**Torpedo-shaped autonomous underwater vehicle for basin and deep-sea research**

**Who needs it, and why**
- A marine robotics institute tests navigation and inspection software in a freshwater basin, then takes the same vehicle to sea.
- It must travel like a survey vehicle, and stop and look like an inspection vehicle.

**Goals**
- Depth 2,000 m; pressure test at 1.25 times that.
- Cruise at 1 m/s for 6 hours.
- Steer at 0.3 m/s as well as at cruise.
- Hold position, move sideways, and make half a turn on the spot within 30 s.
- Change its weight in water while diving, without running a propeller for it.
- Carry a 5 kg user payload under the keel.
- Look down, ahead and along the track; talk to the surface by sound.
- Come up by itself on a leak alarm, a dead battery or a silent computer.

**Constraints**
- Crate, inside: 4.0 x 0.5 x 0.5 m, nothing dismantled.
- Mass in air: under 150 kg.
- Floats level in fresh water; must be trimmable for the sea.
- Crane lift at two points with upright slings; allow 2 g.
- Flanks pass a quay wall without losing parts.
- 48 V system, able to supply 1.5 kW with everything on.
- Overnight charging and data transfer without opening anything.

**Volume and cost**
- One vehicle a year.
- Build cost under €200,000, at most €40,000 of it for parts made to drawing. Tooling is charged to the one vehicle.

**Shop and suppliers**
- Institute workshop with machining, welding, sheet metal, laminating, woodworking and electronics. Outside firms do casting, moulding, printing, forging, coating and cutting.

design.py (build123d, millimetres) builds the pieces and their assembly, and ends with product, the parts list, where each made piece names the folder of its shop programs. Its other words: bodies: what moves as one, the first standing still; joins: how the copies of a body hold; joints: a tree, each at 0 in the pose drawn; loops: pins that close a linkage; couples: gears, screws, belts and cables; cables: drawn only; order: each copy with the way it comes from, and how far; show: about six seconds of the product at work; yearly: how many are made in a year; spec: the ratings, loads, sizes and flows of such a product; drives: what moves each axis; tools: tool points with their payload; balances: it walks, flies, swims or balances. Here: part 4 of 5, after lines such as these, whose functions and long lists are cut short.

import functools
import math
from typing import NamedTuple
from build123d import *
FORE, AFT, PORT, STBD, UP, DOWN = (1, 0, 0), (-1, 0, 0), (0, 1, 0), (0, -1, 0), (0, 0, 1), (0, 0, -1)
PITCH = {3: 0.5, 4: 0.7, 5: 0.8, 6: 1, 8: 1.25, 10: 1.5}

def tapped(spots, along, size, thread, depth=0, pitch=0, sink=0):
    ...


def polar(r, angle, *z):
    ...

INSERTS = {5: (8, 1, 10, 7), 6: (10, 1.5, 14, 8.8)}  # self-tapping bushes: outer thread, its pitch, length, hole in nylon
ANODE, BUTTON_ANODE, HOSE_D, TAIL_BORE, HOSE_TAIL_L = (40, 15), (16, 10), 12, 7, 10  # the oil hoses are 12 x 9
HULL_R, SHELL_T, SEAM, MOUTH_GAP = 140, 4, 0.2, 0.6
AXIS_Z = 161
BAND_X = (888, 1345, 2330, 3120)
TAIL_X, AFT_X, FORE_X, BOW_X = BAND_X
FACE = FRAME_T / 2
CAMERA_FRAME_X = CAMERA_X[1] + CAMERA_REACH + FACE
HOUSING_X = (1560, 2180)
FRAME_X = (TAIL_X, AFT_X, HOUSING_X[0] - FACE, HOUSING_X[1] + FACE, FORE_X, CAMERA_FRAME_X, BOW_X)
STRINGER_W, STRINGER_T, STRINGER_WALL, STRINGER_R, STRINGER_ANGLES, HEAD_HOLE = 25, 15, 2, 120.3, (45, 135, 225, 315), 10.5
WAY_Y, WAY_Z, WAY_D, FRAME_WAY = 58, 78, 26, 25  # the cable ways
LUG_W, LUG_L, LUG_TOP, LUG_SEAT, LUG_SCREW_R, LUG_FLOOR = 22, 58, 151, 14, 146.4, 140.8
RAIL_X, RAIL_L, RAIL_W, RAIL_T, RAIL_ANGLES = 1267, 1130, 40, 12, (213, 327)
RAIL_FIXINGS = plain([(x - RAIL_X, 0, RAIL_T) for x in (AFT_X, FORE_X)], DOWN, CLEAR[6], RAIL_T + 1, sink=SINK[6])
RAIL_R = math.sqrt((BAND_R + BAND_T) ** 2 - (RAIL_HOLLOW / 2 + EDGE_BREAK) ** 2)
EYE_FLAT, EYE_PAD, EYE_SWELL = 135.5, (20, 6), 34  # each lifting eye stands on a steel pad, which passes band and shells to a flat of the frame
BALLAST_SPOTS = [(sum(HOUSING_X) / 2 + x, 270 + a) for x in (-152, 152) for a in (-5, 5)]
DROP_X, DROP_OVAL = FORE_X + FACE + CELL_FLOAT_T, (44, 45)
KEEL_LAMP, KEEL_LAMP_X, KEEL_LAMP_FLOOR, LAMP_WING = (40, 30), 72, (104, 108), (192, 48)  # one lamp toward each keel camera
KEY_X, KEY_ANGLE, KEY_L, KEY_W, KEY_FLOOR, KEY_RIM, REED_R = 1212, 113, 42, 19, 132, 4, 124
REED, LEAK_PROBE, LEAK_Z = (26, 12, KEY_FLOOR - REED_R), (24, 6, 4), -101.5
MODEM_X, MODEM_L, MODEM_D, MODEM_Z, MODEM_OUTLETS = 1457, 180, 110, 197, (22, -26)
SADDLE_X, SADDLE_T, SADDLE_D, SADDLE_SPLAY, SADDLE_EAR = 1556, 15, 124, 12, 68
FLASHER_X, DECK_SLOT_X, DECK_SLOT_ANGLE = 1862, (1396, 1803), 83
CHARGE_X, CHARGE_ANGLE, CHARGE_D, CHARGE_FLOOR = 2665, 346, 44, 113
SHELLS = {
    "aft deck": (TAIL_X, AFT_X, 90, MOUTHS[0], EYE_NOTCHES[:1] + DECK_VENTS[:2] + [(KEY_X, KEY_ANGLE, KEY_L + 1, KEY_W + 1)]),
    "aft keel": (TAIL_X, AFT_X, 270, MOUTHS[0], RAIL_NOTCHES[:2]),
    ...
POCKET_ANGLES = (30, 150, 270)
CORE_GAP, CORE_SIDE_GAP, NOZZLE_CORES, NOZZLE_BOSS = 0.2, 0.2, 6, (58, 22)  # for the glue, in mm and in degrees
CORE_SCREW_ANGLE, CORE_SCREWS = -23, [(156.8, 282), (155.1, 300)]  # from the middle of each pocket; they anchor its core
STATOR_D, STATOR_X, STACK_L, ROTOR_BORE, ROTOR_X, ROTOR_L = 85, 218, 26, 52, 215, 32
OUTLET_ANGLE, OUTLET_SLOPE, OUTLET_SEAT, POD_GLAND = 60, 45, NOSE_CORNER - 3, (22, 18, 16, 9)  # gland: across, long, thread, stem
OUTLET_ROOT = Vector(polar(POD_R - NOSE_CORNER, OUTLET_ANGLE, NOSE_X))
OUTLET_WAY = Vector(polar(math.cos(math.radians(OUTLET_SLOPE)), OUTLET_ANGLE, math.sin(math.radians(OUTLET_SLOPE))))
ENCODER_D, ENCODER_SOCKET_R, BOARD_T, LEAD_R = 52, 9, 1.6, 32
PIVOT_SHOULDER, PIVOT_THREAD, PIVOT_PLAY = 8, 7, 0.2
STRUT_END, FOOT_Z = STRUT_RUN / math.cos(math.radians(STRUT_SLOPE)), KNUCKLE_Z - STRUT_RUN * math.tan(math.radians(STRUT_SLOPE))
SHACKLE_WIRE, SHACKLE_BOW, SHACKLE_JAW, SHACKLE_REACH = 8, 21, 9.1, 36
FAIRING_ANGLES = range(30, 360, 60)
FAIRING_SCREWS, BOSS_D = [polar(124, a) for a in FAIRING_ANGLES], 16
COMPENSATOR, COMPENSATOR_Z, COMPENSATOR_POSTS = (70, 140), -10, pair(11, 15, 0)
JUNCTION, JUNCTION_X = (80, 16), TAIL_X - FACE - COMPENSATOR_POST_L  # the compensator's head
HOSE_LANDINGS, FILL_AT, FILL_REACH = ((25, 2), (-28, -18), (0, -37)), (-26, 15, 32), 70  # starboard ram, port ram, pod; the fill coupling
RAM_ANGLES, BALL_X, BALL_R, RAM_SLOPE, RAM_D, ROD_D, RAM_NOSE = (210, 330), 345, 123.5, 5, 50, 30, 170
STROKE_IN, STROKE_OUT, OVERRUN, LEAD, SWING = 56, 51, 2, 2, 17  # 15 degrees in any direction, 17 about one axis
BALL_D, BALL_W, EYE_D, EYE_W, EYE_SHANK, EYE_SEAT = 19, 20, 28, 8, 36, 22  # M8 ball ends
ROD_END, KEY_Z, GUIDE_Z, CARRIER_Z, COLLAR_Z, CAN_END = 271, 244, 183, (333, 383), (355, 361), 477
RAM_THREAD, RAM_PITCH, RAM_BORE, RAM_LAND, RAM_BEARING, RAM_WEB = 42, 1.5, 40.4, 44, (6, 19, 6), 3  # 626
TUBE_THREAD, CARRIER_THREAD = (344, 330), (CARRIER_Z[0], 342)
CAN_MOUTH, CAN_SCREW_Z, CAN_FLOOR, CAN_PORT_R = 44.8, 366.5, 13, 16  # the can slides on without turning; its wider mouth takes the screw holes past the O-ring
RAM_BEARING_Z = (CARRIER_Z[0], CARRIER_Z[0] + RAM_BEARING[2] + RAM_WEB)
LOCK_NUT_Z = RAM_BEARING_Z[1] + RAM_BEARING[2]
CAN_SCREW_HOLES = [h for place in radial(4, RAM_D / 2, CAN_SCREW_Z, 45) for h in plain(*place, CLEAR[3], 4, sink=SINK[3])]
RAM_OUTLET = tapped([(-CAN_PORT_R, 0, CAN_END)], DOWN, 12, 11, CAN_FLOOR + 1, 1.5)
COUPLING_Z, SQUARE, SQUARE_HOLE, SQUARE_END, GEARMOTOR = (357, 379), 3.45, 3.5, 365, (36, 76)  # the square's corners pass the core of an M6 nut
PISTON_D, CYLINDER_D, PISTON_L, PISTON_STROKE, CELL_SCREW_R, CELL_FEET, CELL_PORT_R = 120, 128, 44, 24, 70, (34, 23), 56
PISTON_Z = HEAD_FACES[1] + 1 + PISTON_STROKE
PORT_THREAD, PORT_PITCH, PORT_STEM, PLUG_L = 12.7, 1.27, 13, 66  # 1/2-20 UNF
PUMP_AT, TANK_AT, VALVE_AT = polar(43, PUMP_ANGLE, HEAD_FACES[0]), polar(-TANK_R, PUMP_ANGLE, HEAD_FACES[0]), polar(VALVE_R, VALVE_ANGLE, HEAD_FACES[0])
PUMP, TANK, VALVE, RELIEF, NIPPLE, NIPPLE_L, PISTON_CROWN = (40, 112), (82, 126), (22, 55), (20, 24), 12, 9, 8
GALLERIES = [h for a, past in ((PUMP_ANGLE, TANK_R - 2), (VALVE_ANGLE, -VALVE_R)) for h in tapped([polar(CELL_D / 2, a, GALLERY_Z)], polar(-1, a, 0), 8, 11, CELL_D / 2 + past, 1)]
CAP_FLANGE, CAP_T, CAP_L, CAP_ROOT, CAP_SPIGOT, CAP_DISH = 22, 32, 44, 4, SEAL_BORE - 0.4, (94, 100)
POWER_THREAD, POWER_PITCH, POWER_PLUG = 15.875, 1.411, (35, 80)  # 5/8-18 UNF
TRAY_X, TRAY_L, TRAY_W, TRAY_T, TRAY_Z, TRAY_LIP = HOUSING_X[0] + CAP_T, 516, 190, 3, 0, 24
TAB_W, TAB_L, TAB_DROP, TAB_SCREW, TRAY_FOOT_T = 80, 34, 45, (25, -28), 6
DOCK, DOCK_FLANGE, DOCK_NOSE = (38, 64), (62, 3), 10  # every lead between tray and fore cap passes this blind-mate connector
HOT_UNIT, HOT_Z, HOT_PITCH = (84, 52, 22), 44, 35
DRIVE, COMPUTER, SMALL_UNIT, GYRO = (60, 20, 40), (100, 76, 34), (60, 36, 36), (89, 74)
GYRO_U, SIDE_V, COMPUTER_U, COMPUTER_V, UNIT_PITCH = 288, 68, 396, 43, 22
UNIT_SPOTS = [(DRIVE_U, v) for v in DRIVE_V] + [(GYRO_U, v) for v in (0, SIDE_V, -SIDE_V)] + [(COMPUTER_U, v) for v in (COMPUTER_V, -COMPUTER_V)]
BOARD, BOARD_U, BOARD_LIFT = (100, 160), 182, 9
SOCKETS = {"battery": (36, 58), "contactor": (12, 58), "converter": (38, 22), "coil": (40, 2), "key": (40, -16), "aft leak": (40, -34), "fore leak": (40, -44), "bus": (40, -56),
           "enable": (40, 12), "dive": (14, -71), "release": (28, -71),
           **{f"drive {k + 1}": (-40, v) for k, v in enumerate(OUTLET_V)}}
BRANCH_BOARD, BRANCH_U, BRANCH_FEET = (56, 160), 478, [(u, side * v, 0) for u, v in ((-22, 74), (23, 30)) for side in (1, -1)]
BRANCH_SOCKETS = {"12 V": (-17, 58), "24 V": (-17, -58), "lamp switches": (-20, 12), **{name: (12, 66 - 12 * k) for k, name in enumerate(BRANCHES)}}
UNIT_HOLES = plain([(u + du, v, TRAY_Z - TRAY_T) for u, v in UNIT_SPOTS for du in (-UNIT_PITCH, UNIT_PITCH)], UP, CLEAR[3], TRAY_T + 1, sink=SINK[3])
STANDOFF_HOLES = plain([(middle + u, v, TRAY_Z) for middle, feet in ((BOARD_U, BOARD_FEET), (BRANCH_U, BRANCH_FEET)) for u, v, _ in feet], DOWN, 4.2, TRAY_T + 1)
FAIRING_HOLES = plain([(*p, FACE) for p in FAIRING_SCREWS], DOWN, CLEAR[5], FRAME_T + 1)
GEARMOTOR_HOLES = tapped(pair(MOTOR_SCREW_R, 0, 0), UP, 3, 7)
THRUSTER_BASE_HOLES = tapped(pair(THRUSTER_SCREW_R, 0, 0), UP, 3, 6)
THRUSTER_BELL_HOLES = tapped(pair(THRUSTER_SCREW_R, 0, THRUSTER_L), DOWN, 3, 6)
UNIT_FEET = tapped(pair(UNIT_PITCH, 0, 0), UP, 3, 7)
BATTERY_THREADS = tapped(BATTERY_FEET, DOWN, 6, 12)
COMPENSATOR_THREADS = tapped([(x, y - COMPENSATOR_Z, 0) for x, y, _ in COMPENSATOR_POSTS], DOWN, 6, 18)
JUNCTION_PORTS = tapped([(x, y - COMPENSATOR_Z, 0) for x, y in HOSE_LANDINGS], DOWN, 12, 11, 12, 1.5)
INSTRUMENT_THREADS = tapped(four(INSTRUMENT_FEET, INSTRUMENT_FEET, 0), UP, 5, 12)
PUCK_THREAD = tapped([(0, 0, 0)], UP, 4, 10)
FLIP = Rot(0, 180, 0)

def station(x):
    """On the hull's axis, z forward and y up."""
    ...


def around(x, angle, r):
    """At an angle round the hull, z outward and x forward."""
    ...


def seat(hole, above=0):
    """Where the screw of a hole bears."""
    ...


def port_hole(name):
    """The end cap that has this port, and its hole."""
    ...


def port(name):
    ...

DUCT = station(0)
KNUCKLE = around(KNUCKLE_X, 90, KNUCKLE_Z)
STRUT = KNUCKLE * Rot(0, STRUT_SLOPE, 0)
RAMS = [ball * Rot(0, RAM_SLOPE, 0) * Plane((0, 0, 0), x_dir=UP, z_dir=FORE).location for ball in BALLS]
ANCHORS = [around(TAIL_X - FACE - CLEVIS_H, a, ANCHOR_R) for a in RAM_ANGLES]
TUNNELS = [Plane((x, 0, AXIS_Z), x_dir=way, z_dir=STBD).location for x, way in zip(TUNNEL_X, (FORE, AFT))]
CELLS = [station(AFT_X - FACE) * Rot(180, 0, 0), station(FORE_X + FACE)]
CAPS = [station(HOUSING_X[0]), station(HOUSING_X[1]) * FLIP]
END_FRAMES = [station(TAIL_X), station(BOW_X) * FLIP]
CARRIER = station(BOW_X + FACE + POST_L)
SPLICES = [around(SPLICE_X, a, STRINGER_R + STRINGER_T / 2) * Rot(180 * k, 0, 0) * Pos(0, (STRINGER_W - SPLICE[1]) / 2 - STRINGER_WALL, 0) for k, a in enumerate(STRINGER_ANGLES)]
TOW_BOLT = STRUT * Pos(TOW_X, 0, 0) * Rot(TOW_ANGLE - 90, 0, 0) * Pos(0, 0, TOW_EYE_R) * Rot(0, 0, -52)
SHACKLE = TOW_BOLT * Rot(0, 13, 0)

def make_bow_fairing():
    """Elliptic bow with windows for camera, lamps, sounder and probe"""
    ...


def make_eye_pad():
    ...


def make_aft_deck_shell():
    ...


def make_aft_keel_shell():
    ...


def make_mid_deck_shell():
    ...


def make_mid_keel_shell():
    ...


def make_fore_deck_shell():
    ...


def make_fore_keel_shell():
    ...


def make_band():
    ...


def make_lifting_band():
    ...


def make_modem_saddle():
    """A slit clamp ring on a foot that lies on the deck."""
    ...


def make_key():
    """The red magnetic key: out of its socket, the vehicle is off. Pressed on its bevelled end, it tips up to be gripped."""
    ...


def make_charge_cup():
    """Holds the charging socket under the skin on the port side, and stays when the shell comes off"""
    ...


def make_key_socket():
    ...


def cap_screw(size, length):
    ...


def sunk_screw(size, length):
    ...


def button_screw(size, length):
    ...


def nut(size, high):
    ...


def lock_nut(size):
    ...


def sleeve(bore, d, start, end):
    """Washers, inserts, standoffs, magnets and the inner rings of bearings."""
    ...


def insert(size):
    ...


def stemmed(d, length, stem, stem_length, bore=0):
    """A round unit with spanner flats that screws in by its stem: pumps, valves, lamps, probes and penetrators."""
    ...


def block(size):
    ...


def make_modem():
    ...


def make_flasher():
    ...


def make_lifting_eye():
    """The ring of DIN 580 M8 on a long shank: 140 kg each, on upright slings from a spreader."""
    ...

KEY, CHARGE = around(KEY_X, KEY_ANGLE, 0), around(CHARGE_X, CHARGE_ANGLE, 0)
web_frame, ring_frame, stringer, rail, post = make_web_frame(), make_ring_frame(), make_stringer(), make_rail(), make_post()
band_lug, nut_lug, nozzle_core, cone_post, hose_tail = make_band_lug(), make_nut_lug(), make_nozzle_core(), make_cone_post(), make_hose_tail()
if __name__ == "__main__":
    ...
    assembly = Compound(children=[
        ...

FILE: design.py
        station(BOW_X) * make_bow_fairing(),  # Bow fairing-1
        *[END_FRAMES[1] * Pos(*p, -FACE) * insert(5) for p in FAIRING_SCREWS],  # Bow insert
        *[END_FRAMES[1] * seat(h) * cap_screw(5, 25) for h in FAIRING_HOLES],  # Bow screw

        around(TAIL_X, 90, 0) * make_aft_deck_shell(),  # Aft deck shell-1
        around(TAIL_X, 270, 0) * make_aft_keel_shell(),  # Aft keel shell-1
        around(AFT_X, 90, 0) * make_mid_deck_shell(),  # Mid deck shell-1
        around(AFT_X, 270, 0) * make_mid_keel_shell(),  # Mid keel shell-1
        around(FORE_X, 90, 0) * make_fore_deck_shell(),  # Fore deck shell-1
        around(FORE_X, 270, 0) * make_fore_keel_shell(),  # Fore keel shell-1
        *[station(x) * make_band() for x in (TAIL_X, BOW_X)],  # Band
        *[station(x) * make_lifting_band() for x in (AFT_X, FORE_X)],  # Lifting band
        *[station(x) * band_lug for x in BAND_X],  # Band lug
        *[station(x) * Rot(180, 0, 0) * nut_lug for x in BAND_X],  # Nut lug
        *[Pos(x, -LUG_SCREW_R, AXIS_Z + LUG_SEAT) * cap_screw(5, 35) for x in BAND_X],  # Band screw
        *[Pos(x, -LUG_SCREW_R, AXIS_Z - LUG_SEAT) * Rot(180, 0, 90) * lock_nut(5) for x in BAND_X],  # Band nut
        *[around(x, 90, EYE_FLAT) * make_eye_pad() for x in (AFT_X, FORE_X)],  # Eye pad
        *[around(x, 90, EYE_FLAT + EYE_PAD[1]) * make_lifting_eye() for x in (AFT_X, FORE_X)],  # Lifting eye
        *[around(RAIL_X, a, RAIL_R) * rail for a in RAIL_ANGLES],  # Rail
        *[around(RAIL_X, a, RAIL_R) * seat(h) * sunk_screw(6, 30) for a in RAIL_ANGLES for h in RAIL_FIXINGS],  # Rail screw
        station(SADDLE_X) * make_modem_saddle(),  # Modem saddle-1
        *[around(SADDLE_X, 90 + a, HULL_R - SHELL_T - 0.1) * FLIP * button_screw(5, 12) for a in (-SADDLE_SPLAY, SADDLE_SPLAY)],  # Saddle screw
        Pos(SADDLE_X, SADDLE_EAR, AXIS_Z + MODEM_Z + 10) * cap_screw(5, 30),  # Saddle clamp screw-1
        Pos(SADDLE_X, SADDLE_EAR, AXIS_Z + MODEM_Z - 10) * FLIP * lock_nut(5),  # Saddle nut-1
        station(MODEM_X) * Pos(0, MODEM_Z, 0) * make_modem(),  # Modem-1
        around(FLASHER_X, 90, HULL_R) * make_flasher(),  # Flasher-1
        around(FLASHER_X, 90, HULL_R - SHELL_T - 5.25) * nut(10, 5),  # Flasher nut-1
        CHARGE * make_charge_cup(),  # Charge cup-1
        CHARGE * Pos(0, 0, CHARGE_FLOOR) * stemmed(19, 24, NIPPLE, 12),  # Charge socket-1
        CHARGE * Pos(0, 0, CHARGE_FLOOR - 11) * nut(NIPPLE, 6),  # Socket nut-1
        KEY * make_key_socket(),  # Key socket-1
        KEY * Pos(0, 0, REED_R) * block(REED),  # Reed switch-1
        KEY * make_key(),  # Key-1
        KEY * Pos(0, 0, KEY_FLOOR) * sleeve(0, 6, 0, 3),  # Key magnet-1
    ])


# ================================================================ product
def spot(place, *point):
    return list((place * Pos(*point)).position)


def way(place, direction=UP):
    return list((place * Pos(direction)).position - place.position)


def outward(angle):
    return [0, *polar(1, angle)]


def copies(name, count, lot=1):
    """The names of the lot-th group of so many copies."""
    return [f"{name}-{(lot - 1) * count + k + 1}" for k in range(count)]


def put(names, direction=None, travel=60, **more):
    return {"put": [names] if isinstance(names, str) else names, **({"from": list(direction), "travel": travel} if direction else {}), **more}


def group(name, *order):
    return {"group": name, "steps": list(order)}


def female(holes):
    return [{"male": False, "d": h.tap, "pitch": h.pitch, "from": h.at, "to": list(Vector(h.at) + Vector(h.along) * h.thread)} for h in holes]


def thread(d, pitch, start, end, male=True):
    return [{"male": male, "d": d, "pitch": pitch, "from": [0, 0, start], "to": [0, 0, end]}]


def unit(name, grams, finish, material="aluminium 6061-T6", threads=()):
    return {"bought": name, "grams": grams, "finish": finish, "material": material, **({"threads": threads} if threads else {})}


YELLOW, PALE = "#f2a516 paint", "#e6ddd6 paint"
ALU, STRONG_ALU, SHEET_ALU, STAINLESS, ACETAL = "aluminium 6061-T6", "aluminium 7075-T6", "aluminium 5052-H32", "stainless steel 316", "acetal (POM)"
MILD_STEEL = "mild steel S235"
MADE = [
    ("PA12", YELLOW, ["Duct nozzle", "Duct inlet", "Tail cone", "Cone point", "Tail collar", "Bow fairing", "Tunnel mouth"]),
    ("PA12", "black plastic", ["Vane ring", "Propeller", "Tunnel housing", "Tunnel propeller", "Key socket", "Charge cup", "Release cup"]),
    ("PA12", "#c8603c paint", ["Key"]),
    ("ABS", YELLOW, [f"{name.capitalize()} shell" for name in SHELLS]),
    ("foam", "#e8e2cf plastic", [f"{name} float" for name in ("Cell", "Deck", "Well", "Segment", "Crown", "Cylinder", "Bay", "Camera", "Hatch", "Side", "Channel")]
     + ["Nozzle core", "Ring core", "Inlet core", "Aft cone block", "Fore cone block"]),
    (ALU, "black anodised aluminium", ["Pod", "Pod nose", "Seal retainer", "Tail frame", "Bow frame", "Web frame", "Ring frame"]),
    (ALU, "black paint", ["Modem saddle"]),
    (ALU, "anodised aluminium", ["End shield", "Duct fork", "Ram rod", "Ram carrier", "Ram can", "Stringer", "Stern stringer", "Splice bar", "Rail", "Post", "Cone post", "Compensator post",
                                 "Cell cylinder", "Cell piston"]),
    (ALU, PALE, ["Ram tube"]),
    (STRONG_ALU, "black anodised aluminium", ["Pressure tube", "End cap", "Cell can", "Cell head"]),
    (SHEET_ALU, "anodised aluminium", ["Tray", "Tray bracket", "Log shelf", "Camera shelf"]),
    (STAINLESS, "stainless steel", ["Propeller shaft", "Cross block", "Strut fork", "Strut", "Strut foot", "Rod bracket", "Ram clevis", "Ram coupling",
                                    "Band", "Lifting band", "Band lug", "Nut lug", "Trim weight", "Ballast bar", "Eye pad", "Fork sleeve", "Bracket sleeve"]),
    (MILD_STEEL, YELLOW, ["Drop weight"]),
    ("FR4", "green plastic", ["Encoder board", "Power board", "Branch board"]),
    (ACETAL, "white plastic", ["Ram guide", "Tray foot", "Sensor carrier"]),
]
TRAITS = {"Ram tube": {"threads": thread(RAM_THREAD, RAM_PITCH, *TUBE_THREAD, False)}, "Ram carrier": {"threads": thread(RAM_THREAD, RAM_PITCH, *CARRIER_THREAD)},
          "Band": {"flexible": True}, "Lifting band": {"flexible": True}}
STANDARD = {  # all screws, nuts and pins in A4 stainless
    "ISO4762 M3x8": ["Encoder screw", "Board screw"], "ISO4762 M3x16": ["Thruster screw"], "ISO4762 M3x25": ["Hub screw", "Gearmotor screw"],
    "ISO4762 M4x8": ["Rod key"], "ISO4762 M4x16": ["Nose screw", "Button anode screw"], "ISO4762 M4x30": ["Hot unit screw"],
    "ISO4762 M5x12": ["Plug screw"], "ISO4762 M5x16": ["Instrument screw", "Tray screw"], "ISO4762 M5x20": ["Splice screw", "Bow camera screw", "Tray bracket screw", "Tray foot screw"],
    "ISO4762 M5x25": ["Bow screw"], "ISO4762 M5x30": ["Saddle clamp screw", "Cell screw"], "ISO4762 M5x35": ["Band screw"],
    "ISO4762 M5x45": ["Cap screw"], "ISO4762 M5x70": ["Cone screw"],
    "ISO4762 M6x12": ["Battery screw", "Stringer screw"], "ISO4762 M6x16": ["Shelf screw"], "ISO4762 M6x20": ["Tunnel screw"],
    "ISO4762 M6x25": ["Propeller screw", "Strut screw", "Clevis screw", "Cell foot screw", "Anode screw"],
    "ISO4762 M6x70": ["Bracket screw"], "ISO4762 M6x90": ["Compensator screw"], "ISO4762 M6x100": ["Carrier screw"], "ISO4762 M6x130": ["Fork screw"],
    "ISO10642 M3x8": ["Unit screw", "Can screw"], "ISO10642 M4x12": ["Retainer screw", "Magnet screw", "Lamp screw"], "WOOD 3x12": ["Core screw"],
    "ISO10642 M6x30": ["Rail screw", "Trim screw"], "ISO7380 M5x12": ["Saddle screw", "Ballast screw"], "ISO7380 M8x30": ["Ball pin"], "ISO7380 M8x40": ["Clevis pin"],
    "ISO4026 M4x5": ["Coupling screw"], "ISO7040 M5": ["Tray foot nut", "Tray bracket nut", "Band nut", "Saddle nut"], "ISO7040 M6": ["Bearing nut"], "ISO7040 M8": ["Tow lock nut"],
    "ISO4035 M8": ["Eye nut", "Tow nut"], "ISO4035 M10": ["Flasher nut"], "ISO4035 M12x1.5": ["Sensor nut", "Socket nut"], "ISO7089 M6": ["Propeller washer", "Tunnel washer", "Carrier washer"],
    "ISO2338 2x8": ["Guide dowel"], "ISO2338 3x8": ["Pod dowel", "Shield dowel"], "ISO2338 4x24": ["Drive pin"], "STANDOFF M3x12": ["Standoff"],
    "ISO4026 M5x10": ["Bonding screw"],
}
CATALOGUE = {
    "MAGNET 6x3": ["Encoder magnet", "Key magnet"],
    "BEARING 6202": ["Pod bearing outer", "Pod bearing inner"], "BEARING 626": ["Ram bearing outer", "Ram bearing inner"],
    "ORING 29.5x2": ["Rod seal"], "ORING 40.5x2": ["Carrier O-ring"], "ORING 82.2x2.62": ["Nose O-ring"], "ORING 110.7x3.53": ["Cylinder O-ring", "Piston seal"],
    "ORING 104x3": ["Hub O-ring"], "ORING 122x3.5": ["Can O-ring"], "ORING 202.8x3.53": ["Cap O-ring"],
}
STERN_MOTOR = "frameless brushless motor 85 x 26, 48 V 470 W, 3 Nm at 1500 rpm"
RAM_MOTOR = "brushless servo motor 36 mm, 48 V 40 W, with 5.2:1 gearhead and multi-turn absolute encoder on two-wire RS485"
TUNNEL_MOTOR = "flooded brushless outrunner motor 36 mm, 48 V 180 W, with plastic bushes"
LEAD_SET, BALL_END = "lead screw Tr10x2 with machined end and bronze nut", "stainless rod end M8 with PTFE-lined wide-angle ball"
HOSE_TAIL = unit("hose tail M12x1.5 for 12 mm hose, with face seal and clamp", 14, "stainless steel", STAINLESS, thread(RAM_OUTLET[0].tap, 1.5, 0, -8))
SOCKET = "wet-mate bulkhead connector 1/2-20 UNF with keyed plug and face seal, 8 contacts of 5 A"
PORT_MALE, NIPPLE_MALE, SENSOR_MALE = thread(PORT_THREAD, PORT_PITCH, 0, -PORT_STEM), thread(NIPPLE, 1.5, 0, -NIPPLE_L), thread(NIPPLE, 1.5, 0, -20)
BUSHES = {size: unit(f"self-tapping threaded insert M{size}, outside M{d}x{pitch} x {length}", grams, "stainless steel", STAINLESS, thread(d, -pitch, 0, -length) + thread(size, PITCH[size], 0, -length, False))
          for (size, (d, pitch, length, _)), grams in zip(INSERTS.items(), (2, 4))}
BOUGHT = {
    "Cone core": unit("pourable syntactic foam resin for 300 bar, 0.62 g/cm3", 925, "#e8e2cf plastic", "resin"),
    "Duct insert": BUSHES[6], "Cone insert": BUSHES[5], "Bow insert": BUSHES[5],
    "Wave washer": {**unit("wave spring washer for a 35 mm bearing, 3 mm free, 120 N at 1.5 mm", 1, "steel", "spring steel"), "flexible": True},
    "Stern stator": unit(STERN_MOTOR, 520, "copper", "copper"),
    "Stern rotor": unit(STERN_MOTOR, 150, "blackened steel", "steel C45"),
    "Lip seal": unit("shaft seal 15x30x7 DIN 3760", 6, "black rubber", "rubber NBR"),
    "Grommet": unit("rubber grommet 4 x 6", 0.2, "black rubber", "rubber NBR"),
    "Frame grommet": unit("slit rubber grommet 21 x 25", 3, "black rubber", "rubber NBR"),
    "Tunnel grommet": unit("slit rubber grommet 5 x 21", 4, "black rubber", "rubber NBR"),
    "Hose grommet": unit("rubber grommet 15 x 19", 1.3, "black rubber", "rubber NBR"),
    "Pod penetrator": unit("gland M16x1.5 for 12 mm hose, with face seal", 35, "stainless steel", STAINLESS, thread(POD_GLAND[2], 1.5, 0, -POD_GLAND[3])),
    "Ram penetrator": HOSE_TAIL, "Hose tail": HOSE_TAIL,
    "Bleed screw": unit("sealing screw M5x8 with an O-ring under its head", 2, "stainless steel", STAINLESS, thread(5, PITCH[5], 0, -8)),
    "Gallery plug": unit("taper plug DIN 906 M8x1, coated with sealant", 2.5, "stainless steel", STAINLESS, thread(8, 1, 0, -8)),
    "Pivot bush": unit("flanged polymer bush 8x10x7.5", 0.5, "white plastic", ACETAL),
    "Pivot screw": unit("low-head shoulder screw 8 x 8 M6", 7, "stainless steel", STAINLESS, thread(6, 1, -PIVOT_SHOULDER, -PIVOT_SHOULDER - PIVOT_THREAD)),
    "Lifting eye": unit("long-shank eye bolt M8x25", 55, "stainless steel", STAINLESS, thread(8, PITCH[8], 0, -25)),
    "Tow bolt": unit("eye bolt DIN 444 M8x55", 30, "stainless steel", STAINLESS, thread(8, PITCH[8], -9, -55)),
    "Shackle": unit("bow shackle 8 mm", 75, "stainless steel", STAINLESS, female(tapped([(0, SHACKLE_JAW - 4.5, 0)], PORT, 8, SHACKLE_WIRE + 1))),
    "Shackle pin": unit("shackle screw pin M8", 18, "stainless steel", STAINLESS, thread(8, PITCH[8], 4.5 - SHACKLE_JAW, -4.5 - SHACKLE_JAW)),
    "Compensator": unit("oil compensator 0.25 L 0.3 bar, rolling diaphragm, with junction box, self-sealing fill coupling and 4-20 mA level gauge", 720, "black plastic", ACETAL,
                        female(COMPENSATOR_THREADS + JUNCTION_PORTS)),
    "Lead screw": unit(LEAD_SET, 75, "stainless steel", STAINLESS, thread(6, 1, COUPLING_Z[0] - 1, LOCK_NUT_Z - 2)),
    "Lead nut": unit(LEAD_SET, 42, "bronze", "phosphor bronze", thread(20, 1.5, 0, -15)),
    "Ram gearmotor": unit(RAM_MOTOR, 340, "blackened steel", "steel C45", female(GEARMOTOR_HOLES)),
    "Gearmotor shaft": unit(RAM_MOTOR, 7, "steel", "steel C45"),
    "Rod eye": unit(BALL_END, 30, "stainless steel", STAINLESS, thread(8, PITCH[8], EYE_D / 2 + 1, EYE_SHANK)),
    "Rod ball": unit(BALL_END, 22, "stainless steel", STAINLESS),
    "Thruster stator": unit(TUNNEL_MOTOR, 110, "black plastic", ALU, female(THRUSTER_BASE_HOLES)),
    "Thruster rotor": unit(TUNNEL_MOTOR, 80, "black plastic", STAINLESS, female(THRUSTER_BELL_HOLES)),
    "Oil pump": unit("cartridge micro piston pump 0.1 cm3 250 bar with check valve, face seal and brushless motor 48 V 200 W", 750, "blackened steel", "steel C45", NIPPLE_MALE),
    "Oil reservoir": unit("bladder reservoir 0.55 L with level sensor, and the cell's oil", 640, "black rubber", ALU, NIPPLE_MALE),
    "Oil valve": unit("cartridge solenoid valve 48 V 8 W 250 bar, normally closed, with face seal", 130, "brass", "brass C360", NIPPLE_MALE),
    "Flow regulator": unit("pressure-compensated flow regulator insert 6 x 24, 0.37 L/min from 7 to 250 bar, with screen", 4, "stainless steel", STAINLESS),
    "Guide ring": {**unit("PTFE guide band 4 x 1.55, cut to length from the roll", 5, "grey plastic", "PTFE"), "flexible": True},
    "Oil relief valve": unit("subsea relief valve M12x1.5, opens at 5 bar over the sea, with face seal", 55, "stainless steel", STAINLESS, thread(NIPPLE, 1.5, 0, -PISTON_CROWN)),
    "Connector": unit(SOCKET, 60, "black rubber", STAINLESS, PORT_MALE),
    "Cell connector": unit(SOCKET, 60, "black rubber", STAINLESS, PORT_MALE),
    "Power connector": unit("wet-mate bulkhead connector 5/8-18 UNF with keyed plug and face seal, 4 contacts of 25 A and 4 for signals", 150, "black rubber", STAINLESS,
                            thread(POWER_THREAD, POWER_PITCH, 0, -PORT_STEM)),
    "Tray socket": unit("floating blind-mate rack socket, 12 contacts of 15 A and 72 of 5 A, 5 mm contact wipe", 45, "black plastic", "PBT-GF30"),
    "Tray plug": unit("blind-mate rack plug, 12 contacts of 15 A and 72 of 5 A, 5 mm contact wipe", 60, "black plastic", "PBT-GF30"),
    "Depth sensor": unit("pressure sensor 250 bar 12 V, 1/2-20 UNF", 55, "stainless steel", STAINLESS, PORT_MALE),
    "Vacuum port": unit("vacuum valve plug 1/2-20 UNF with face seal", 40, "stainless steel", STAINLESS, PORT_MALE),
    "Charge socket": unit("wet-mate socket M12x1.5 with dummy plug, 10 A and Ethernet", 55, "black rubber", STAINLESS, thread(NIPPLE, 1.5, 0, -12)),
    "Relief valve": unit("pressure relief valve 1/2-20 UNF", 55, "stainless steel", STAINLESS, PORT_MALE),
    "Anode": unit("zinc disc anode 40 x 15", 130, "zinc", "zinc"),
    "Button anode": unit("zinc button anode 16 x 10", 13, "zinc", "zinc"),
    "Release magnet": unit("potted permanent holding magnet 40 x 20, 150 N without current, with release coil 48 V 6 W", 150, "stainless steel", "stainless steel 430", female(PUCK_THREAD)),
    "Stern drive": unit("brushless servo drive 48 V 15 A, 20 A peak, RS485", 180, "blue plastic"),
    "Converter": unit("DC converter 48 V to 24, 12 and 5 V, 200 W, with enable input", 200, "black plastic"),
    "Motor drive": unit("brushless motor drive 48 V 5 A, 10 A peak, RS485, with valve output and inputs for enable and a preset run", 60, "blue plastic", ALU, female(UNIT_FEET)),
    "Battery": unit("lithium-ion battery pack 48 V 1.5 kWh with protection, manager, charging input, thermistor and 50 A fuse", 9000, "blue plastic", ALU, female(BATTERY_THREADS)),
    "Gyro": unit("fibre-optic inertial sensor 12 V 5 W", 700, "grey paint", ALU, female(UNIT_FEET)),

    "Contactor": unit("DC contactor 60 A, coil 48 V 2 W", 140, "black plastic", ALU, female(UNIT_FEET)),
    "Network hub": unit("Ethernet hub 8 ports 5 V 2 W", 70, "grey paint", ALU, female(UNIT_FEET)),
    "Computer": unit("fanless computer module 12 V 15 W", 280, "black plastic", ALU, female(UNIT_FEET)),
    "Leak probe": unit("adhesive leak sensor 5 V", 2, "green plastic", "ABS"),
    "Doppler log": unit("four-beam Doppler velocity log sensor 1200 kHz 24 V 4 W", 3000, "black paint", ALU, female(INSTRUMENT_THREADS)),
    "Camera": unit("subsea Ethernet camera 12 V 4 W", 1150, "black paint", ALU, female(INSTRUMENT_THREADS)),
    "Lamp": unit("subsea LED lamp 24 V 15 W", 160, "black anodised aluminium", ALU, SENSOR_MALE),
    "Keel lamp": unit("subsea LED flood lamp 24 V 15 W, 120 degrees", 90, "black anodised aluminium", ALU, female(PUCK_THREAD)),
    "Obstacle sonar": unit("obstacle sonar sensor 24 V 4 W", 320, "black plastic", ALU, SENSOR_MALE),
    "Water probe": unit("conductivity and temperature sensor 12 V", 150, "stainless steel", STAINLESS, SENSOR_MALE),
    "Modem": unit("acoustic modem with positioning, 24 V 20 W", 2000, "black plastic"),
    "Flasher": unit("potted LED flasher 24 V 2 W with reserve cell", 110, "clear", "acrylic", thread(10, PITCH[10], 0, -16)),
    "Reed switch": unit("potted reed switch 100 V 0.5 A with keeper plate", 6, "black plastic", "steel DC01"),
}

OIL_CASE_FITTINGS = ("Bleed screw", "Button anode", "Button anode screw")
bodies = {
    "hull": [],
    "cross": ["Cross block-1"] + copies("Pivot screw", 4),
    "duct": [f"{name}-1" for name in ("Duct nozzle", "Vane ring", "Duct inlet", "Duct fork", "Pod", "Pod dowel", "Stern stator", "End shield", "Encoder board",
                                      "Pod nose", "Nose O-ring", "Pod penetrator", "Lip seal", "Seal retainer", "Wave washer", "Shield dowel", "Hub O-ring")]
    + [f"{name}-3" for name in OIL_CASE_FITTINGS]
    + [c for lot in (("Duct insert", 6), ("Fork screw", 2), ("Rod bracket", 2), ("Bracket screw", 4), ("Pod bearing outer", 2), ("Encoder screw", 2), ("Nose screw", 6),
                     ("Retainer screw", 4), ("Pivot bush", 2, 2), ("Ball pin", 2), ("Nozzle core", NOZZLE_CORES), ("Ring core", 3), ("Inlet core", 3),
                     ("Grommet", 3), ("Fork sleeve", 2), ("Bracket sleeve", 4), ("Core screw", 6)) for c in copies(*lot)] + ["Rod ball-1", "Rod ball-3"],
    "propeller": [f"{name}-1" for name in ("Propeller shaft", "Stern rotor", "Encoder magnet", "Drive pin", "Propeller", "Propeller washer", "Propeller screw")]
    + copies("Pod bearing inner", 2),
}
joints = [
    {"name": "duct pitch", "type": "hinge", "on": "hull", "moves": "cross", "at": spot(KNUCKLE), "axis": PORT, "range": [-SWING, SWING]},
    {"name": "duct yaw", "type": "hinge", "on": "cross", "moves": "duct", "at": spot(KNUCKLE), "axis": UP, "range": [-SWING, SWING]},
    {"name": "propeller", "type": "hinge", "on": "duct", "moves": "propeller", "at": spot(DUCT, 0, 0, STATOR_X), "axis": FORE},
]
drives = [{"joint": "propeller", "by": ["Stern stator-1", "Stern rotor-1"], "rated": 3, "peak": 5, "speed": 9000}]
joins = [
    ["Cone core-1", "Tail cone-1", "glue"], ["Aft cone block-1", "Cone core-1", "glue"], ["Fore cone block-1", "Aft cone block-1", "glue"],
    ["Stern stator-1", "Pod-1", "glue"], ["Stern rotor-1", "Propeller shaft-1", "glue"],
    ["Encoder magnet-1", "Propeller shaft-1", "glue"], ["Lip seal-1", "Pod-1", "press"],
    *[[c, host, "glue"] for lot, host in ((("Nozzle core", NOZZLE_CORES), "Duct nozzle-1"), (("Ring core", 3), "Vane ring-1"), (("Inlet core", 3), "Duct inlet-1")) for c in copies(*lot)],
    ["Drive pin-1", "Propeller shaft-1", "press"], ["Pod dowel-1", "Pod-1", "press"], ["Shield dowel-1", "Pod nose-1", "press"],  # all dowels are m6 in H7, tapped in and then shut in
    ["Shackle pin-1", "Tow bolt-1", "linked"],
    ["Strut fork-1", "Strut-1", "weld"], ["Strut foot-1", "Strut-1", "weld"],  # TIG
    # the other floats are shut in by frames and stringers, and slide out for service
    *[[c, host, "glue"] for lot, host in ((("Hatch float", 2), "Mid deck shell-1"), (("Side float", 6), "Pressure tube-1"), (("Channel float", 6), "Pressure tube-1")) for c in copies(*lot)],
    ["Release cup-1", "Well float-1", "glue"], ["Drop weight-1", "Release magnet-1", "magnet"],
    ["Charge cup-1", "Well float-2", "glue"], ["Cone point-1", "Tail cone-1", "glue"], ["Modem saddle-1", "Modem-1", "clamp"], *[[f"Leak probe-{n}", f"End cap-{n}", "glue"] for n in (1, 2)],
    ["Key socket-1", "Aft deck shell-1", "glue"], ["Reed switch-1", "Key socket-1", "glue"], ["Key magnet-1", "Key-1", "glue"], ["Key magnet-1", "Reed switch-1", "magnet"],
    *[[c, host, "press"] for lot, host in (  # the standoffs are clinched
        (("Standoff", len(STANDOFF_HOLES)), "Tray-1"), (("Pivot bush", 2), "Strut fork-1"), (("Pivot bush", 2, 2), "Duct fork-1"), (("Pod bearing inner", 2), "Propeller shaft-1")) for c in copies(*lot)],
]
loops, couples, order = [], [], []

for n, (side, ram, anchor) in enumerate(zip(("starboard", "port"), RAMS, ANCHORS), 1):
    ahead, astern, out = way(ram), way(ram, DOWN), way(ram, FORE)
    eyes, eye_nuts, balls = (copies(name, 2, n) for name in ("Rod eye", "Eye nut", "Rod ball"))
    outer, inner = copies("Ram bearing outer", 2, n), copies("Ram bearing inner", 2, n)
    bodies[f"{side} case"] = ([f"{name}-{n}" for name in ("Ram tube", "Ram guide", "Ram carrier", "Guide dowel", "Ram gearmotor", "Ram can", "Ram penetrator", *OIL_CASE_FITTINGS)] + outer
                              + [eyes[1], eye_nuts[1]] + copies("Can screw", 4, n) + [c for name in ("Rod seal", "Carrier O-ring", "Gearmotor screw") for c in copies(name, 2, n)])
    bodies[f"{side} rod"] = [f"Ram rod-{n}", f"Rod key-{n}", f"Lead nut-{n}", eyes[0], eye_nuts[0]]
    bodies[f"{side} spindle"] = [f"{name}-{n}" for name in ("Lead screw", "Bearing nut", "Ram coupling", "Coupling screw", "Gearmotor shaft")] + inner
    joints += [
        {"name": f"{side} anchor", "type": "ball", "on": "hull", "moves": f"{side} case", "at": spot(anchor), "axis": ahead, "range": [-4, 4]},
        {"name": f"{side} ram", "type": "slide", "on": f"{side} case", "moves": f"{side} rod", "at": spot(ram, 0, 0, GUIDE_Z), "axis": astern, "range": [-STROKE_IN, STROKE_OUT]},
        {"name": f"{side} spindle", "type": "hinge", "on": f"{side} case", "moves": f"{side} spindle", "at": spot(ram, 0, 0, RAM_BEARING_Z[1]), "axis": ahead},
    ]
    loops.append({"between": [f"{side} rod", "duct"], "at": spot(ram), "type": "ball"})
    couples.append({"follows": f"{side} spindle", "drive": f"{side} ram", "ratio": 360 / LEAD, "between": [f"Lead screw-{n}", f"Lead nut-{n}"], "unit": True})
    drives.append({"joint": f"{side} ram", "by": [f"Ram gearmotor-{n}", f"Gearmotor shaft-{n}"], "rated": 300, "peak": 600, "speed": 35})  # 0.29 Nm on a screw of efficiency 0.35
    order += [
        group(f"{side} motor", put([f"Ram gearmotor-{n}", f"Gearmotor shaft-{n}"]), put(f"Ram coupling-{n}", astern), put(f"Coupling screw-{n}", out)),
        group(f"{side} rod", put(f"Ram rod-{n}"), put(f"Lead nut-{n}", ahead), put(f"Ram guide-{n}", ahead, 120), put(f"Rod key-{n}", out)),
        group(f"{side} tube", put(f"Ram tube-{n}"), put(copies("Rod seal", 2, n), astern)),
        *[group(f"{side} end {k + 1}", put([eyes[k], balls[k]]), put(eye_nuts[k], direction)) for k, direction in enumerate((ahead, astern))],
        group(f"{side} ram", put(f"Ram carrier-{n}"), put([outer[0], inner[0]], astern), put([outer[1], inner[1]], ahead), put(f"Guide dowel-{n}", astern),
              put(f"Carrier O-ring-{2 * n - 1}", astern), put(f"Carrier O-ring-{2 * n}", ahead), put(f"Lead screw-{n}", astern), put(f"Bearing nut-{n}", ahead),
              put(f"@{side} motor", ahead), put(copies("Gearmotor screw", 2, n), astern, 200), put(f"@{side} rod", astern, 150), put(f"@{side} tube", astern, 350),
              put(f"Ram can-{n}", ahead, 120), *[put(c, way(ram * seat(h))) for c, h in zip(copies("Can screw", 4, n), CAN_SCREW_HOLES)],
              *[put(f"{name}-{n}", ahead) for name in ("Ram penetrator", *OIL_CASE_FITTINGS)], put(f"@{side} end 1", astern), put(f"@{side} end 2", ahead),
              put(f"Ram clevis-{n}", FORE), put(f"Clevis pin-{n}", way(anchor, PORT))),
    ]
    joins.append([f"Guide dowel-{n}", f"Ram carrier-{n}", "press"])

for n, (end, tunnel, cell) in enumerate(zip(("aft", "bow"), TUNNELS, CELLS), 1):
    near, far, seaward, dry_side = way(tunnel), way(tunnel, DOWN), way(cell), way(cell, DOWN)
    bodies[f"{end} tunnel"] = [f"Thruster rotor-{n}", f"Tunnel propeller-{n}"] + copies("Hub screw", 2, n)
    bodies[f"{end} piston"] = [f"{name}-{n}" for name in ("Cell piston", "Oil relief valve", "Piston seal", "Guide ring")]
    joints += [
        {"name": f"{end} tunnel", "type": "hinge", "on": "hull", "moves": f"{end} tunnel", "at": spot(tunnel), "axis": near},
        {"name": f"{end} cell", "type": "slide", "on": "hull", "moves": f"{end} piston", "at": spot(cell, 0, 0, PISTON_Z), "axis": seaward, "range": [-PISTON_STROKE, PISTON_STROKE]},
    ]
    drives += [
        {"joint": f"{end} tunnel", "by": [f"Thruster stator-{n}", f"Thruster rotor-{n}"], "rated": 0.35, "peak": 0.7, "speed": 21600},
        # The pump drives the piston out against 200 bar, until the level sensor stops it. Should the piston meet its lip, its relief valve spills
        # oil to the sea at 5.7 kN, a fifth of what the cell's screws bear. With the solenoid valve open, the sea drives the piston back through the flow regulator,
        # as fast as the pump drove it out; at the surface a third as fast, for the can is drawn down to 0.4 bar. The shut valve stands as the brake
        {"joint": f"{end} cell", "by": [f"Cell cylinder-{n}", f"Cell piston-{n}"], "rated": 226000, "peak": 280000, "speed": 0.55, "brake": True},
    ]
    joins += [[c, f"Tunnel housing-{n}", "glue"] for c in copies("Tunnel mouth", 2, n)]
    joins += [[f"Tunnel grommet-{n}", f"Tunnel housing-{n}", "press"], [f"Flow regulator-{n}", f"Cell head-{n}", "press"]]
    order += [
        group(f"{end} tunnel", put(f"Tunnel housing-{n}"), put([f"Thruster stator-{n}", f"Thruster rotor-{n}"], near, 160), put(copies("Thruster screw", 2, n), far, 110),
              put(f"Tunnel propeller-{n}", near, 120), put(copies("Hub screw", 2, n), near, 120), put(f"Tunnel mouth-{2 * n - 1}", near), put(f"Tunnel mouth-{2 * n}", far),
              put(f"Tunnel grommet-{n}", way(tunnel, FORE), 20)),
        group(f"{end} piston", put(f"Cell piston-{n}"), put(f"Piston seal-{n}", dry_side), put(f"Guide ring-{n}", in_place="wound"), put(f"Oil relief valve-{n}", seaward)),
        group(f"{end} cylinder", put(f"Cell cylinder-{n}"), put(f"@{end} piston", dry_side, 100)),
        group(f"{end} cell", put(f"Cell head-{n}"), put(f"Flow regulator-{n}", way(cell * seat(GALLERIES[1])), 80),
              *[put(c, way(cell * seat(h))) for c, h in zip(copies("Gallery plug", 2, n), GALLERIES)],
              put(f"Can O-ring-{n}", dry_side), put(f"Cylinder O-ring-{n}", seaward), put(f"Oil valve-{n}", dry_side),
              put(f"Oil pump-{n}", dry_side, 90), put(f"Oil reservoir-{n}", dry_side, 140), put(f"Cell can-{n}", dry_side, 160), put(f"@{end} cylinder", seaward),
              put(copies("Cell screw", 4, n), seaward, 140), put([f"Cell connector-{n}", f"Vacuum port-{n}", f"Anode-{n}"], dry_side), put(f"Anode screw-{n}", dry_side)),
    ]

BANDS = ("Band-1", "Lifting band-1", "Lifting band-2", "Band-2")
SKINS = [f"{name.capitalize()} shell-1" for name in SHELLS]
# The end bands also close on the keel shells and on the lips of collar and bow. For service a band springs open, and its shells lift off
for n, (name, held) in enumerate(zip(BANDS, (SKINS[:1], SKINS[:4], SKINS[2:], SKINS[4:5])), 1):
    lugs = [f"Band lug-{n}", f"Nut lug-{n}"]
    joins += [[c, name, "weld"] for c in lugs] + [[name, c, "clamp"] for c in held]  # TIG
    order.append(group(f"band {n}", put(name), put(lugs, STBD)))


def stringer_screws(x):
    return [put(c, outward(a)) for c, a in zip(copies("Stringer screw", 4, FRAME_X.index(x) + 1), STRINGER_ANGLES)]


def splice_screws(*rows):
    return [put(c, way(place, PORT), 30) for row in rows for c, place in zip(copies("Splice screw", 4, row), SPLICES)]


def stringers(name):
    return [put(c, outward(a)) for c, a in zip(copies(name, 4), STRINGER_ANGLES)]


def instrument_frame(n, shelf_copy, instrument, facing, *first):
    return group(f"frame {n}", put(f"Web frame-{n}"), *first, put(shelf_copy, facing), put(copies("Shelf screw", 2, n), facing, 150),
                 put(instrument, DOWN, 180), put(copies("Instrument screw", 4, n), UP, 130))


order += [
    group("rotor", put("Propeller shaft-1"), put("Stern rotor-1", FORE), put("Encoder magnet-1", FORE),
          put(["Pod bearing outer-1", "Pod bearing inner-1"], AFT, 80), put(["Pod bearing outer-2", "Pod bearing inner-2"], FORE)),
    group("end shield", put("End shield-1"), put(copies("Grommet", 3), FORE, 20)),
    group("nose", put("Pod nose-1"), put("Nose O-ring-1", AFT), put("Shield dowel-1", AFT), *[put(f"{name}-3", FORE) for name in OIL_CASE_FITTINGS]),
    group("pod", put("Pod-1"), put("Pod dowel-1", FORE), put("Wave washer-1", FORE, 110), put("Stern stator-1", FORE, 90), put("@rotor", FORE, 170), put("@end shield", FORE), put("Encoder board-1", FORE),
          put(copies("Encoder screw", 2), FORE), put("Lip seal-1", AFT), put("Seal retainer-1", AFT), put(copies("Retainer screw", 4), AFT), put("Drive pin-1", PORT, 80)),
    group("nozzle", put("Duct nozzle-1"), put(copies("Duct insert", 6), FORE),
          put(copies("Nozzle core", 3), FORE, 260, turn={"at": spot(DUCT), "axis": FORE, "angle": -360 / NOZZLE_CORES}), put(copies("Nozzle core", 3, 2), FORE, 260)),
    group("duct fork", put("Duct fork-1"), put("Pivot bush-3", path=[[0, 0, -8], [40, 0, 0]]), put("Pivot bush-4", path=[[0, 0, 8], [40, 0, 0]])),
    group("inlet", put("Duct inlet-1"), put(copies("Inlet core", 3), AFT, 80)),
    group("duct", put("Vane ring-1"), put(copies("Ring core", 3), FORE, 80), *[put(copies("Core screw", 2, n), outward(a + CORE_SCREW_ANGLE)) for n, a in enumerate(POCKET_ANGLES, 1)],
          put("@pod", AFT), put("Hub O-ring-1", FORE), put("@nose", FORE), put(copies("Nose screw", 6), FORE), put("Pod penetrator-1", way(DUCT, OUTLET_WAY), 25),
          put("Propeller-1", AFT), put("Propeller washer-1", AFT), put("Propeller screw-1", AFT), put("@nozzle", AFT, 180), put("@inlet", FORE),
          put(copies("Fork sleeve", 2) + copies("Bracket sleeve", 4), FORE, 130),
          put("@duct fork", FORE, 80), put(copies("Fork screw", 2), FORE, 190), put(copies("Rod bracket", 2), FORE, 120), put(copies("Bracket screw", 4), FORE, 190)),
    group("strut", put("Strut-1"), put("Strut fork-1", way(STRUT, AFT)), put("Strut foot-1", FORE), put("Hose grommet-1", FORE, 20),
          put("Pivot bush-1", path=[[0, -8, 0], [-40, 0, 0]]), put("Pivot bush-2", path=[[0, 8, 0], [-40, 0, 0]])),
    group("cone blocks", put("Aft cone block-1"), put("Fore cone block-1", FORE)),
    group("cone", put("Tail cone-1"), put("Cone point-1", AFT), put(copies("Cone insert", 6), FORE), put("Cone core-1", in_place="poured"), put("@cone blocks", FORE, 370)),
    # The three hoses are clamped to the compensator on the bench. Those of the rams are joined to them, and the oil is filled and bled, with the collars off.
    group("compensator", put("Compensator-1"), put(copies("Hose tail", 3), FORE)),
    group("tail", put("Tail frame-1"), put(copies("Frame grommet", 2), FORE, 25), put("@strut", AFT), put(copies("Strut screw", 4), FORE), put(copies("Compensator post", 2), AFT),
          put("@compensator", DOWN, 170), put(copies("Compensator screw", 2), FORE, 130), *[put(c, outward(a)) for c, a in zip(copies("Cone post", 6), FAIRING_ANGLES)],
          put("@cone", way(STRUT, AFT), 470),
          put(copies("Cone screw", 6), FORE, 90), put("@starboard ram", way(RAMS[0], DOWN), 520), put("@port ram", way(RAMS[1], DOWN), 520), put(copies("Clevis screw", 4), FORE),
          put("Anode-5", FORE), put("Anode screw-5", FORE), put("@aft tunnel", FORE), put(copies("Tunnel washer", 4), FORE, 170), put(copies("Tunnel screw", 4), FORE, 170)),
    group("bow sensors", put("Sensor carrier-1"), put(["Camera-3", "Lamp-1", "Lamp-2", "Obstacle sonar-1", "Water probe-1"], FORE),
          put(copies("Bow camera screw", 4), AFT), put(copies("Sensor nut", 4), AFT)),
    group("bow fairing", put("Bow fairing-1"), put(copies("Bow insert", 6), AFT)),
    group("bow", put("Bow frame-1"), put(copies("Frame grommet", 2, 2), AFT, 25), put(copies("Post", 4), FORE), put("@bow sensors", FORE), put(copies("Carrier washer", 4), FORE, 270),
          put(copies("Carrier screw", 4), FORE, 270), put("@bow fairing", FORE, 270),
          put(copies("Bow screw", 6), AFT), put("Trim weight-1", AFT), put("Trim screw-1", AFT), put("@bow tunnel", AFT),
          put(copies("Tunnel washer", 4, 2), AFT, 170), put(copies("Tunnel screw", 4, 2), AFT, 170)),
    instrument_frame(1, "Log shelf-1", "Doppler log-1", FORE, put("@aft cell", AFT, 80), put(copies("Cell foot screw", 4), FORE, 90)),
    instrument_frame(2, "Camera shelf-1", "Camera-1", AFT, put("@bow cell", FORE, 80), put(copies("Cell foot screw", 4, 2), AFT, 90)),
    instrument_frame(3, "Camera shelf-2", "Camera-2", AFT),
    group("tray", put("Tray-1"), put(copies("Standoff", len(STANDOFF_HOLES)), DOWN), put("Tray foot-1", FORE), put("Tray socket-1", FORE),
          put(copies("Tray foot screw", 2), FORE), put(copies("Tray foot nut", 2), path=[[-15, 0, 0], [0, 0, -90]]),
          put(copies("Motor drive", 6) + copies("Computer", 2) + ["Gyro-1", "Contactor-1", "Network hub-1"], UP, 110), put(copies("Unit screw", len(UNIT_HOLES)), DOWN, 120),
          put(["Power board-1", "Branch board-1"], UP, 110), put(copies("Board screw", len(STANDOFF_HOLES)), UP, 110),
          put("Tray bracket-1", DOWN), put(copies("Tray bracket screw", 4), UP, 110), put(copies("Tray bracket nut", 4), DOWN)),
    group("aft cap", put("End cap-1"), put("Cap O-ring-1", FORE), put("Cap O-ring-2", FORE), put(["Depth sensor-1", "Vacuum port-3"], AFT), put(copies("Connector", 9), AFT),
          put(["Power connector-1", "Anode-3"], AFT), put("Anode screw-3", AFT),
          put(["Stern drive-1", "Leak probe-1"], FORE), put(copies("Hot unit screw", 2), FORE), put("@tray", FORE), put(copies("Tray screw", 2), path=[[26, 0, 0], [0, 0, -110]]),
          put("Battery-1", DOWN, 130), put(copies("Battery screw", 4), UP, 130)),
    group("fore cap", put("End cap-2"), put("Cap O-ring-3", AFT), put("Cap O-ring-4", AFT), put("Relief valve-1", FORE), put(copies("Connector", 19)[9:], FORE),
          put(["Power connector-2", "Anode-4"], FORE), put("Anode screw-4", FORE),
          put(["Converter-1", "Tray plug-1", "Leak probe-2"], AFT), put(copies("Hot unit screw", 2, 2) + copies("Plug screw", 2), AFT)),
    group("saddle", put("Modem saddle-1"), put("Modem-1", FORE, 150), put("Saddle clamp screw-1", UP, 90), put("Saddle nut-1", DOWN)),
    group("mid deck", put("Mid deck shell-1"), put("@saddle", UP), put("Saddle screw-1", outward(270 - SADDLE_SPLAY), 170), put("Saddle screw-2", outward(270 + SADDLE_SPLAY), 170),
          put("Flasher-1", UP), put("Flasher nut-1", DOWN, 150), put(copies("Hatch float", 2), DOWN, 150)),
    group("mid keel", put("Mid keel shell-1"), put(copies("Ballast bar", 4), UP, 150), *[put(copies("Ballast screw", 2, n), outward(a)) for n, (_, a) in enumerate(BALLAST_SPOTS, 1)]),
    group("release cup", put("Release cup-1"), put(["Release magnet-1"] + copies("Keel lamp", 2), DOWN), put(["Magnet screw-1"] + copies("Lamp screw", 2), UP)),
    group("release", put("Well float-1"), put("@release cup", FORE, 100)),
    group("charge cup", put("Charge cup-1"), put("Charge socket-1", outward(CHARGE_ANGLE)), put("Socket nut-1", outward(CHARGE_ANGLE + 180))),
    group("key socket", put("Key socket-1"), put("Reed switch-1", outward(KEY_ANGLE))),
    group("aft deck", put("Aft deck shell-1"), put("@key socket", DOWN, 150)),
    group("tow bolt", put("Tow bolt-1"), put("Tow nut-1", way(TOW_BOLT, DOWN))),
    group("key", put("Key-1"), put("Key magnet-1", outward(KEY_ANGLE + 180))),
    # To reach battery and fuses, take off rails, lifting bands and mid shells, and unplug the aft cap. The eight forward splice screws free the stern section,
    # which takes the splice bars with it. Four stringer screws and six cap screws free the ring frame, which slides off the bare stringers; cap, tray and battery follow.
    group("stern section", put("@frame 1"), *stringers("Stern stringer"), *stringer_screws(AFT_X),
          *[put(c, AFT, 480) for c in ("Cylinder float-1", *copies("Cell float", 2), *copies("Deck float", 2), "Segment float-1", "Crown float-1")], put("@tail", AFT, 180), *stringer_screws(TAIL_X),
          put(copies("Splice bar", 4), FORE), *splice_screws(1, 2)),

    put("Pressure tube-1"),
    *[put(c, outward(a)) for name, angles in (("Side float", (0, 180)), ("Channel float", (90, 270))) for n, a in enumerate(angles, 1) for c in copies(name, 3, n)],
    put("@aft cap", AFT, 600), put("@fore cap", FORE), put(copies("Bonding screw", 2), AFT), put(copies("Bonding screw", 2, 2), FORE), put("Ring frame-1", AFT, 90), put("Ring frame-2", FORE, 90),
    put(copies("Cap screw", 6), AFT, 100), put(copies("Cap screw", 6, 2), FORE, 100), *stringers("Stringer"), *stringer_screws(FRAME_X[2]), *stringer_screws(FRAME_X[3]),
    put("@stern section", AFT, 120), *splice_screws(3, 4),
    put("@frame 2", FORE, 940), *stringer_screws(FORE_X), *[put(c, FORE, 810) for c in ("Cylinder float-2", "@release", "Well float-2", *copies("Deck float", 2, 2), "Camera float-1")],
    put("@frame 3", FORE, 470), *stringer_screws(CAMERA_FRAME_X), *[put(c, FORE, 340) for c in ("Bay float-1", "Segment float-2", "Crown float-2")],
    put("@bow", FORE, 180), *stringer_screws(BOW_X), put("@charge cup", outward(CHARGE_ANGLE)),
    *[put(c, DOWN, 170) for c in ("Tail collar-2", "Aft keel shell-1", "@mid keel", "Fore keel shell-1")],
    *[put(c, UP, 170) for c in ("Tail collar-1", "@aft deck", "@mid deck", "Fore deck shell-1")],
    put("@band 2", AFT, 1050), put("@band 1", AFT, 600), put("@band 3", FORE, 1080), put("@band 4", FORE, 290),
    put(copies("Band screw", 4), UP, 170), put(copies("Band nut", 4), DOWN, 150),
    put(copies("Eye pad", 2), UP), put(copies("Lifting eye", 2), UP), *[put(c, outward(a)) for n, a in enumerate(RAIL_ANGLES, 1) for c in (f"Rail-{n}", copies("Rail screw", 2, n))],
    put("Cross block-1", UP), put("Pivot screw-1", PORT), put("Pivot screw-2", STBD), put("@duct", AFT, 130),
    put("Pivot screw-3", UP), put("Pivot screw-4", path=[[0, 0, -20], [0, -160, 0]]), *[put(c, outward(a)) for c, a in zip(copies("Ball pin", 2), RAM_ANGLES)],
    put("@tow bolt", way(TOW_BOLT)), put("Tow lock nut-1", way(TOW_BOLT, DOWN), 16), put("Shackle-1", way(TOW_BOLT)), put("Shackle pin-1", way(SHACKLE, STBD), 35),
    put("@key", outward(KEY_ANGLE)), put("Drop weight-1", DOWN),
]


def inboard(place, *point):
    """A point of a place, with z from the hull's axis."""
    x, y, z = spot(place, *point)
    return (x, y, z - AXIS_Z)


def bends(d, corners, body="hull"):
    """The points and directions of a cable that is laid round corners, with z from the hull's axis."""
    points = [Vector(x, y, z + AXIS_Z) for x, y, z in corners]
    ways = [(b - a).normalized() for a, b in zip(points, points[1:])]
    through = [(points[0], ways[0])]
    for corner, into, away in zip(points[1:], ways, ways[1:]):
        setback = BEND * d * math.tan(math.radians(into.get_angle(away)) / 2)
        through += [(corner - into * setback, into), (corner + away * setback, away)] * (setback > 0.1)
    return [[body, list(p), list(w)] for p, w in through + [(points[-1], ways[-1])]]


def cable(d, *corners, body="hull", finish="black rubber"):
    return {"d": d, "finish": finish, "through": bends(d, corners, body)}


def twin(d, *corners):
    """Feed and return, side by side."""
    return [cable(d, *[(x + side * 0.36 * d, y + side * 0.36 * d, z) for x, y, z in corners], finish=colour) for side, colour in ((1, "red plastic"), (-1, "black plastic"))]


def plug(name, straight=14):
    """The way into the plug at a port of an end cap."""
    length = POWER_PLUG[1] if port_hole(name)[1].tap == POWER_THREAD else PLUG_L
    return [inboard(port(name), 0, 0, length + k * straight) for k in (1, 0)]


def run(start, end, y, z):
    return [(start, y, z), (end, y, z)]


def to_bow(y, z, stem=-10):
    return [inboard(CARRIER, y, z, -28), inboard(CARRIER, y, z, stem)]


def loom(u, v):
    return (TRAY_X + u, v, LOOM_Z)


def unit_socket(index, height, shift=0):
    """From a socket on top of a unit on the tray up to the loom."""
    u, v = UNIT_SPOTS[index]
    return [(TRAY_X + u + shift, v, TRAY_Z + height), loom(u + shift, v)]


def board_socket(name, middle=BOARD_U, sockets=SOCKETS):
    u, v = sockets[name]
    return [(TRAY_X + middle + u, v, TRAY_Z + BOARD_LIFT + BOARD_T), loom(middle + u, v)]


def branch(name):
    return board_socket(name, BRANCH_U, BRANCH_SOCKETS)


def gyro_socket(angle):
    return [loom(GYRO_U + u, v) for u, v in (polar(r, angle) for r in (GYRO[0] / 2, 64))]


def cap_socket(cap, across):
    return [inboard(CAPS[cap], across, LOOM_Z, CAP_T + HOT_UNIT[2] + out) for out in (4, 20)]


def port_lead(name):
    """From a port of the aft cap to the loom."""
    cap, hole = port_hole(name)
    x, y, _ = hole.at
    return [inboard(cap, *p) for p in ((x, y, PORT_STEM), (x, y, CAP_T + 24), (math.copysign(LOOM_V, x), LOOM_Z, CAP_T + 34))]


def fore_port(name):
    cap, hole = port_hole(name)
    return [inboard(cap, *hole.at[:2], z) for z in (PORT_STEM, CAP_T + DOCK_ENTRY)]


def converter(name):
    """From a socket of the converter to its side."""
    y, face = CONVERTER_PINS[name], HOUSING_X[1] - CAP_T - HOT_UNIT[2] - 4
    return [(face, y, LOOM_Z), (face - 13, y, LOOM_Z), (face - 6, math.copysign(50, y), 16)]


def dock(name, on_tray):
    """From a contact of the blind-mate connector out to its side, and on the tray up to the loom."""
    side, z = DOCK_PINS[name]
    x = TRAY_X + TRAY_L + TRAY_FOOT_T + DOCK_ENTRY if on_tray else HOUSING_X[1] - CAP_T - DOCK_ENTRY
    return [(x, side * DOCK[0] / 2, z), (x, side * 40, z)] + [(x - 8, side * 58, 0), (x - 8, side * 58, LOOM_Z), loom(TRAY_L - 16, side * 58)] * on_tray


def leak_probe(cap):
    return [inboard(CAPS[cap], 0, LEAK_Z, CAP_L + LEAK_PROBE[2] + out) for out in (0, 9)]


def junction_gland(name):
    y, z = polar(JUNCTION[0] / 2, JUNCTION_GLANDS[name])
    return (JUNCTION_X - JUNCTION[1] / 2, y, z + COMPENSATOR_Z)


def keel_lamp(side):
    """From a keel lamp out to the port cable way."""
    return [(DROP_X + side * KEEL_LAMP_X, y, -KEEL_LAMP_FLOOR[1] - 6) for y in (KEEL_LAMP[0] / 2, WAY_Y - 5)]


def lead(d, start, end):
    """A twin lead in the main housing; it keeps to one side of the gyro."""
    a, b, gyro = start[-1], end[-1], TRAY_X + GYRO_U
    side = math.copysign(LOOM_V, a[1] + b[1])
    past = [loom(GYRO_U + du, side) for du in ((-38, 38) if a[0] < b[0] else (38, -38)) if min(a[0], b[0]) + 16 < gyro + du < max(a[0], b[0]) - 16]
    return twin(d, *start, *past, *end[::-1])


BEND, LOOM_Z, LOOM_V, DOCK_ENTRY, HOSE_X = 3.5, 64, 58, 12, JUNCTION_X + HOSE_TAIL_L
JUNCTION_GLANDS = {"stern": 308, "stern encoder": 224, "ram encoders": 236}  # round the rim of the compensator's head
CONVERTER_PINS = {"input": 26, "enable": 16, "12 V": 6, "24 V": -10, "5 V": -22}
FORE_BRANCHES = {"modem": "modem supply", "bow lamps": "lamps", "keel lamps": "lamps", **{name: name for name in ("probe", "sonar", "camera 1", "camera 2", "camera 3")}}  # and their ports
DOCK_PINS = {name: (side, -2 - 5 * k) for side, names in (
    (1, ("input", "enable", "12 V", "modem feed", "bow cell", "probe", "probe feed", "bow lamps feed", "keel lamps feed", "bow tunnel", "release", "fore leak")),
    (-1, ("24 V", "5 V", "camera 1", "camera 1 feed", "camera 2", "camera 2 feed", "sonar", "sonar feed", "charge", "shore link", "camera 3", "camera 3 feed"))) for k, name in enumerate(names)}
CELL_LEADS = ([(CELL_PORT_R, 0, 30), (*PUMP_AT[:2], 30), (*PUMP_AT[:2], PUMP_AT[2] - PUMP[1])],
              [(CELL_PORT_R, 0, 34), (12, 38, 34), (*VALVE_AT[:2], 34), (*VALVE_AT[:2], VALVE_AT[2] - VALVE[1])],
              [(CELL_PORT_R, 0, 144), (31.5, -8, 144)])
drive = [unit_socket(k, DRIVE[2], 20) for k in range(6)]  # port ram, starboard ram, aft tunnel, bow tunnel, aft cell, bow cell
motor = [unit_socket(k, DRIVE[2], -4) for k in range(6)]
contactor, hub = unit_socket(7, SMALL_UNIT[2]), unit_socket(8, SMALL_UNIT[2])
navigation, vision = unit_socket(9, COMPUTER[2]), unit_socket(10, COMPUTER[2])
ram_hoses = [bends(HOSE_D, [*[inboard(ram, -CAN_PORT_R, 0, CAN_END + HOSE_TAIL_L + out) for out in (0, 41)], *run(HOSE_X + 42.5, HOSE_X, *landing)])
             for ram, landing in zip(RAMS, HOSE_LANDINGS)]
outlet = [inboard(DUCT, *(OUTLET_ROOT + OUTLET_WAY * out)) for out in (4, OUTLET_SEAT + POD_GLAND[1], OUTLET_SEAT + POD_GLAND[1] + 20)]
pod_hose = bends(HOSE_D, [*outlet[1:], (352, 48, 74)], "duct") + bends(HOSE_D, [
    (402, 60, 82), (434, 74, 106), *[inboard(STRUT, x, y, 0) for x, y in ((76, 31), (112, 31), (170, 0), (STRUT_END + 46, 0))],
    *run(spot(STRUT, STRUT_END + 46, 0, 0)[0], HOSE_X, *HOSE_LANDINGS[2])])
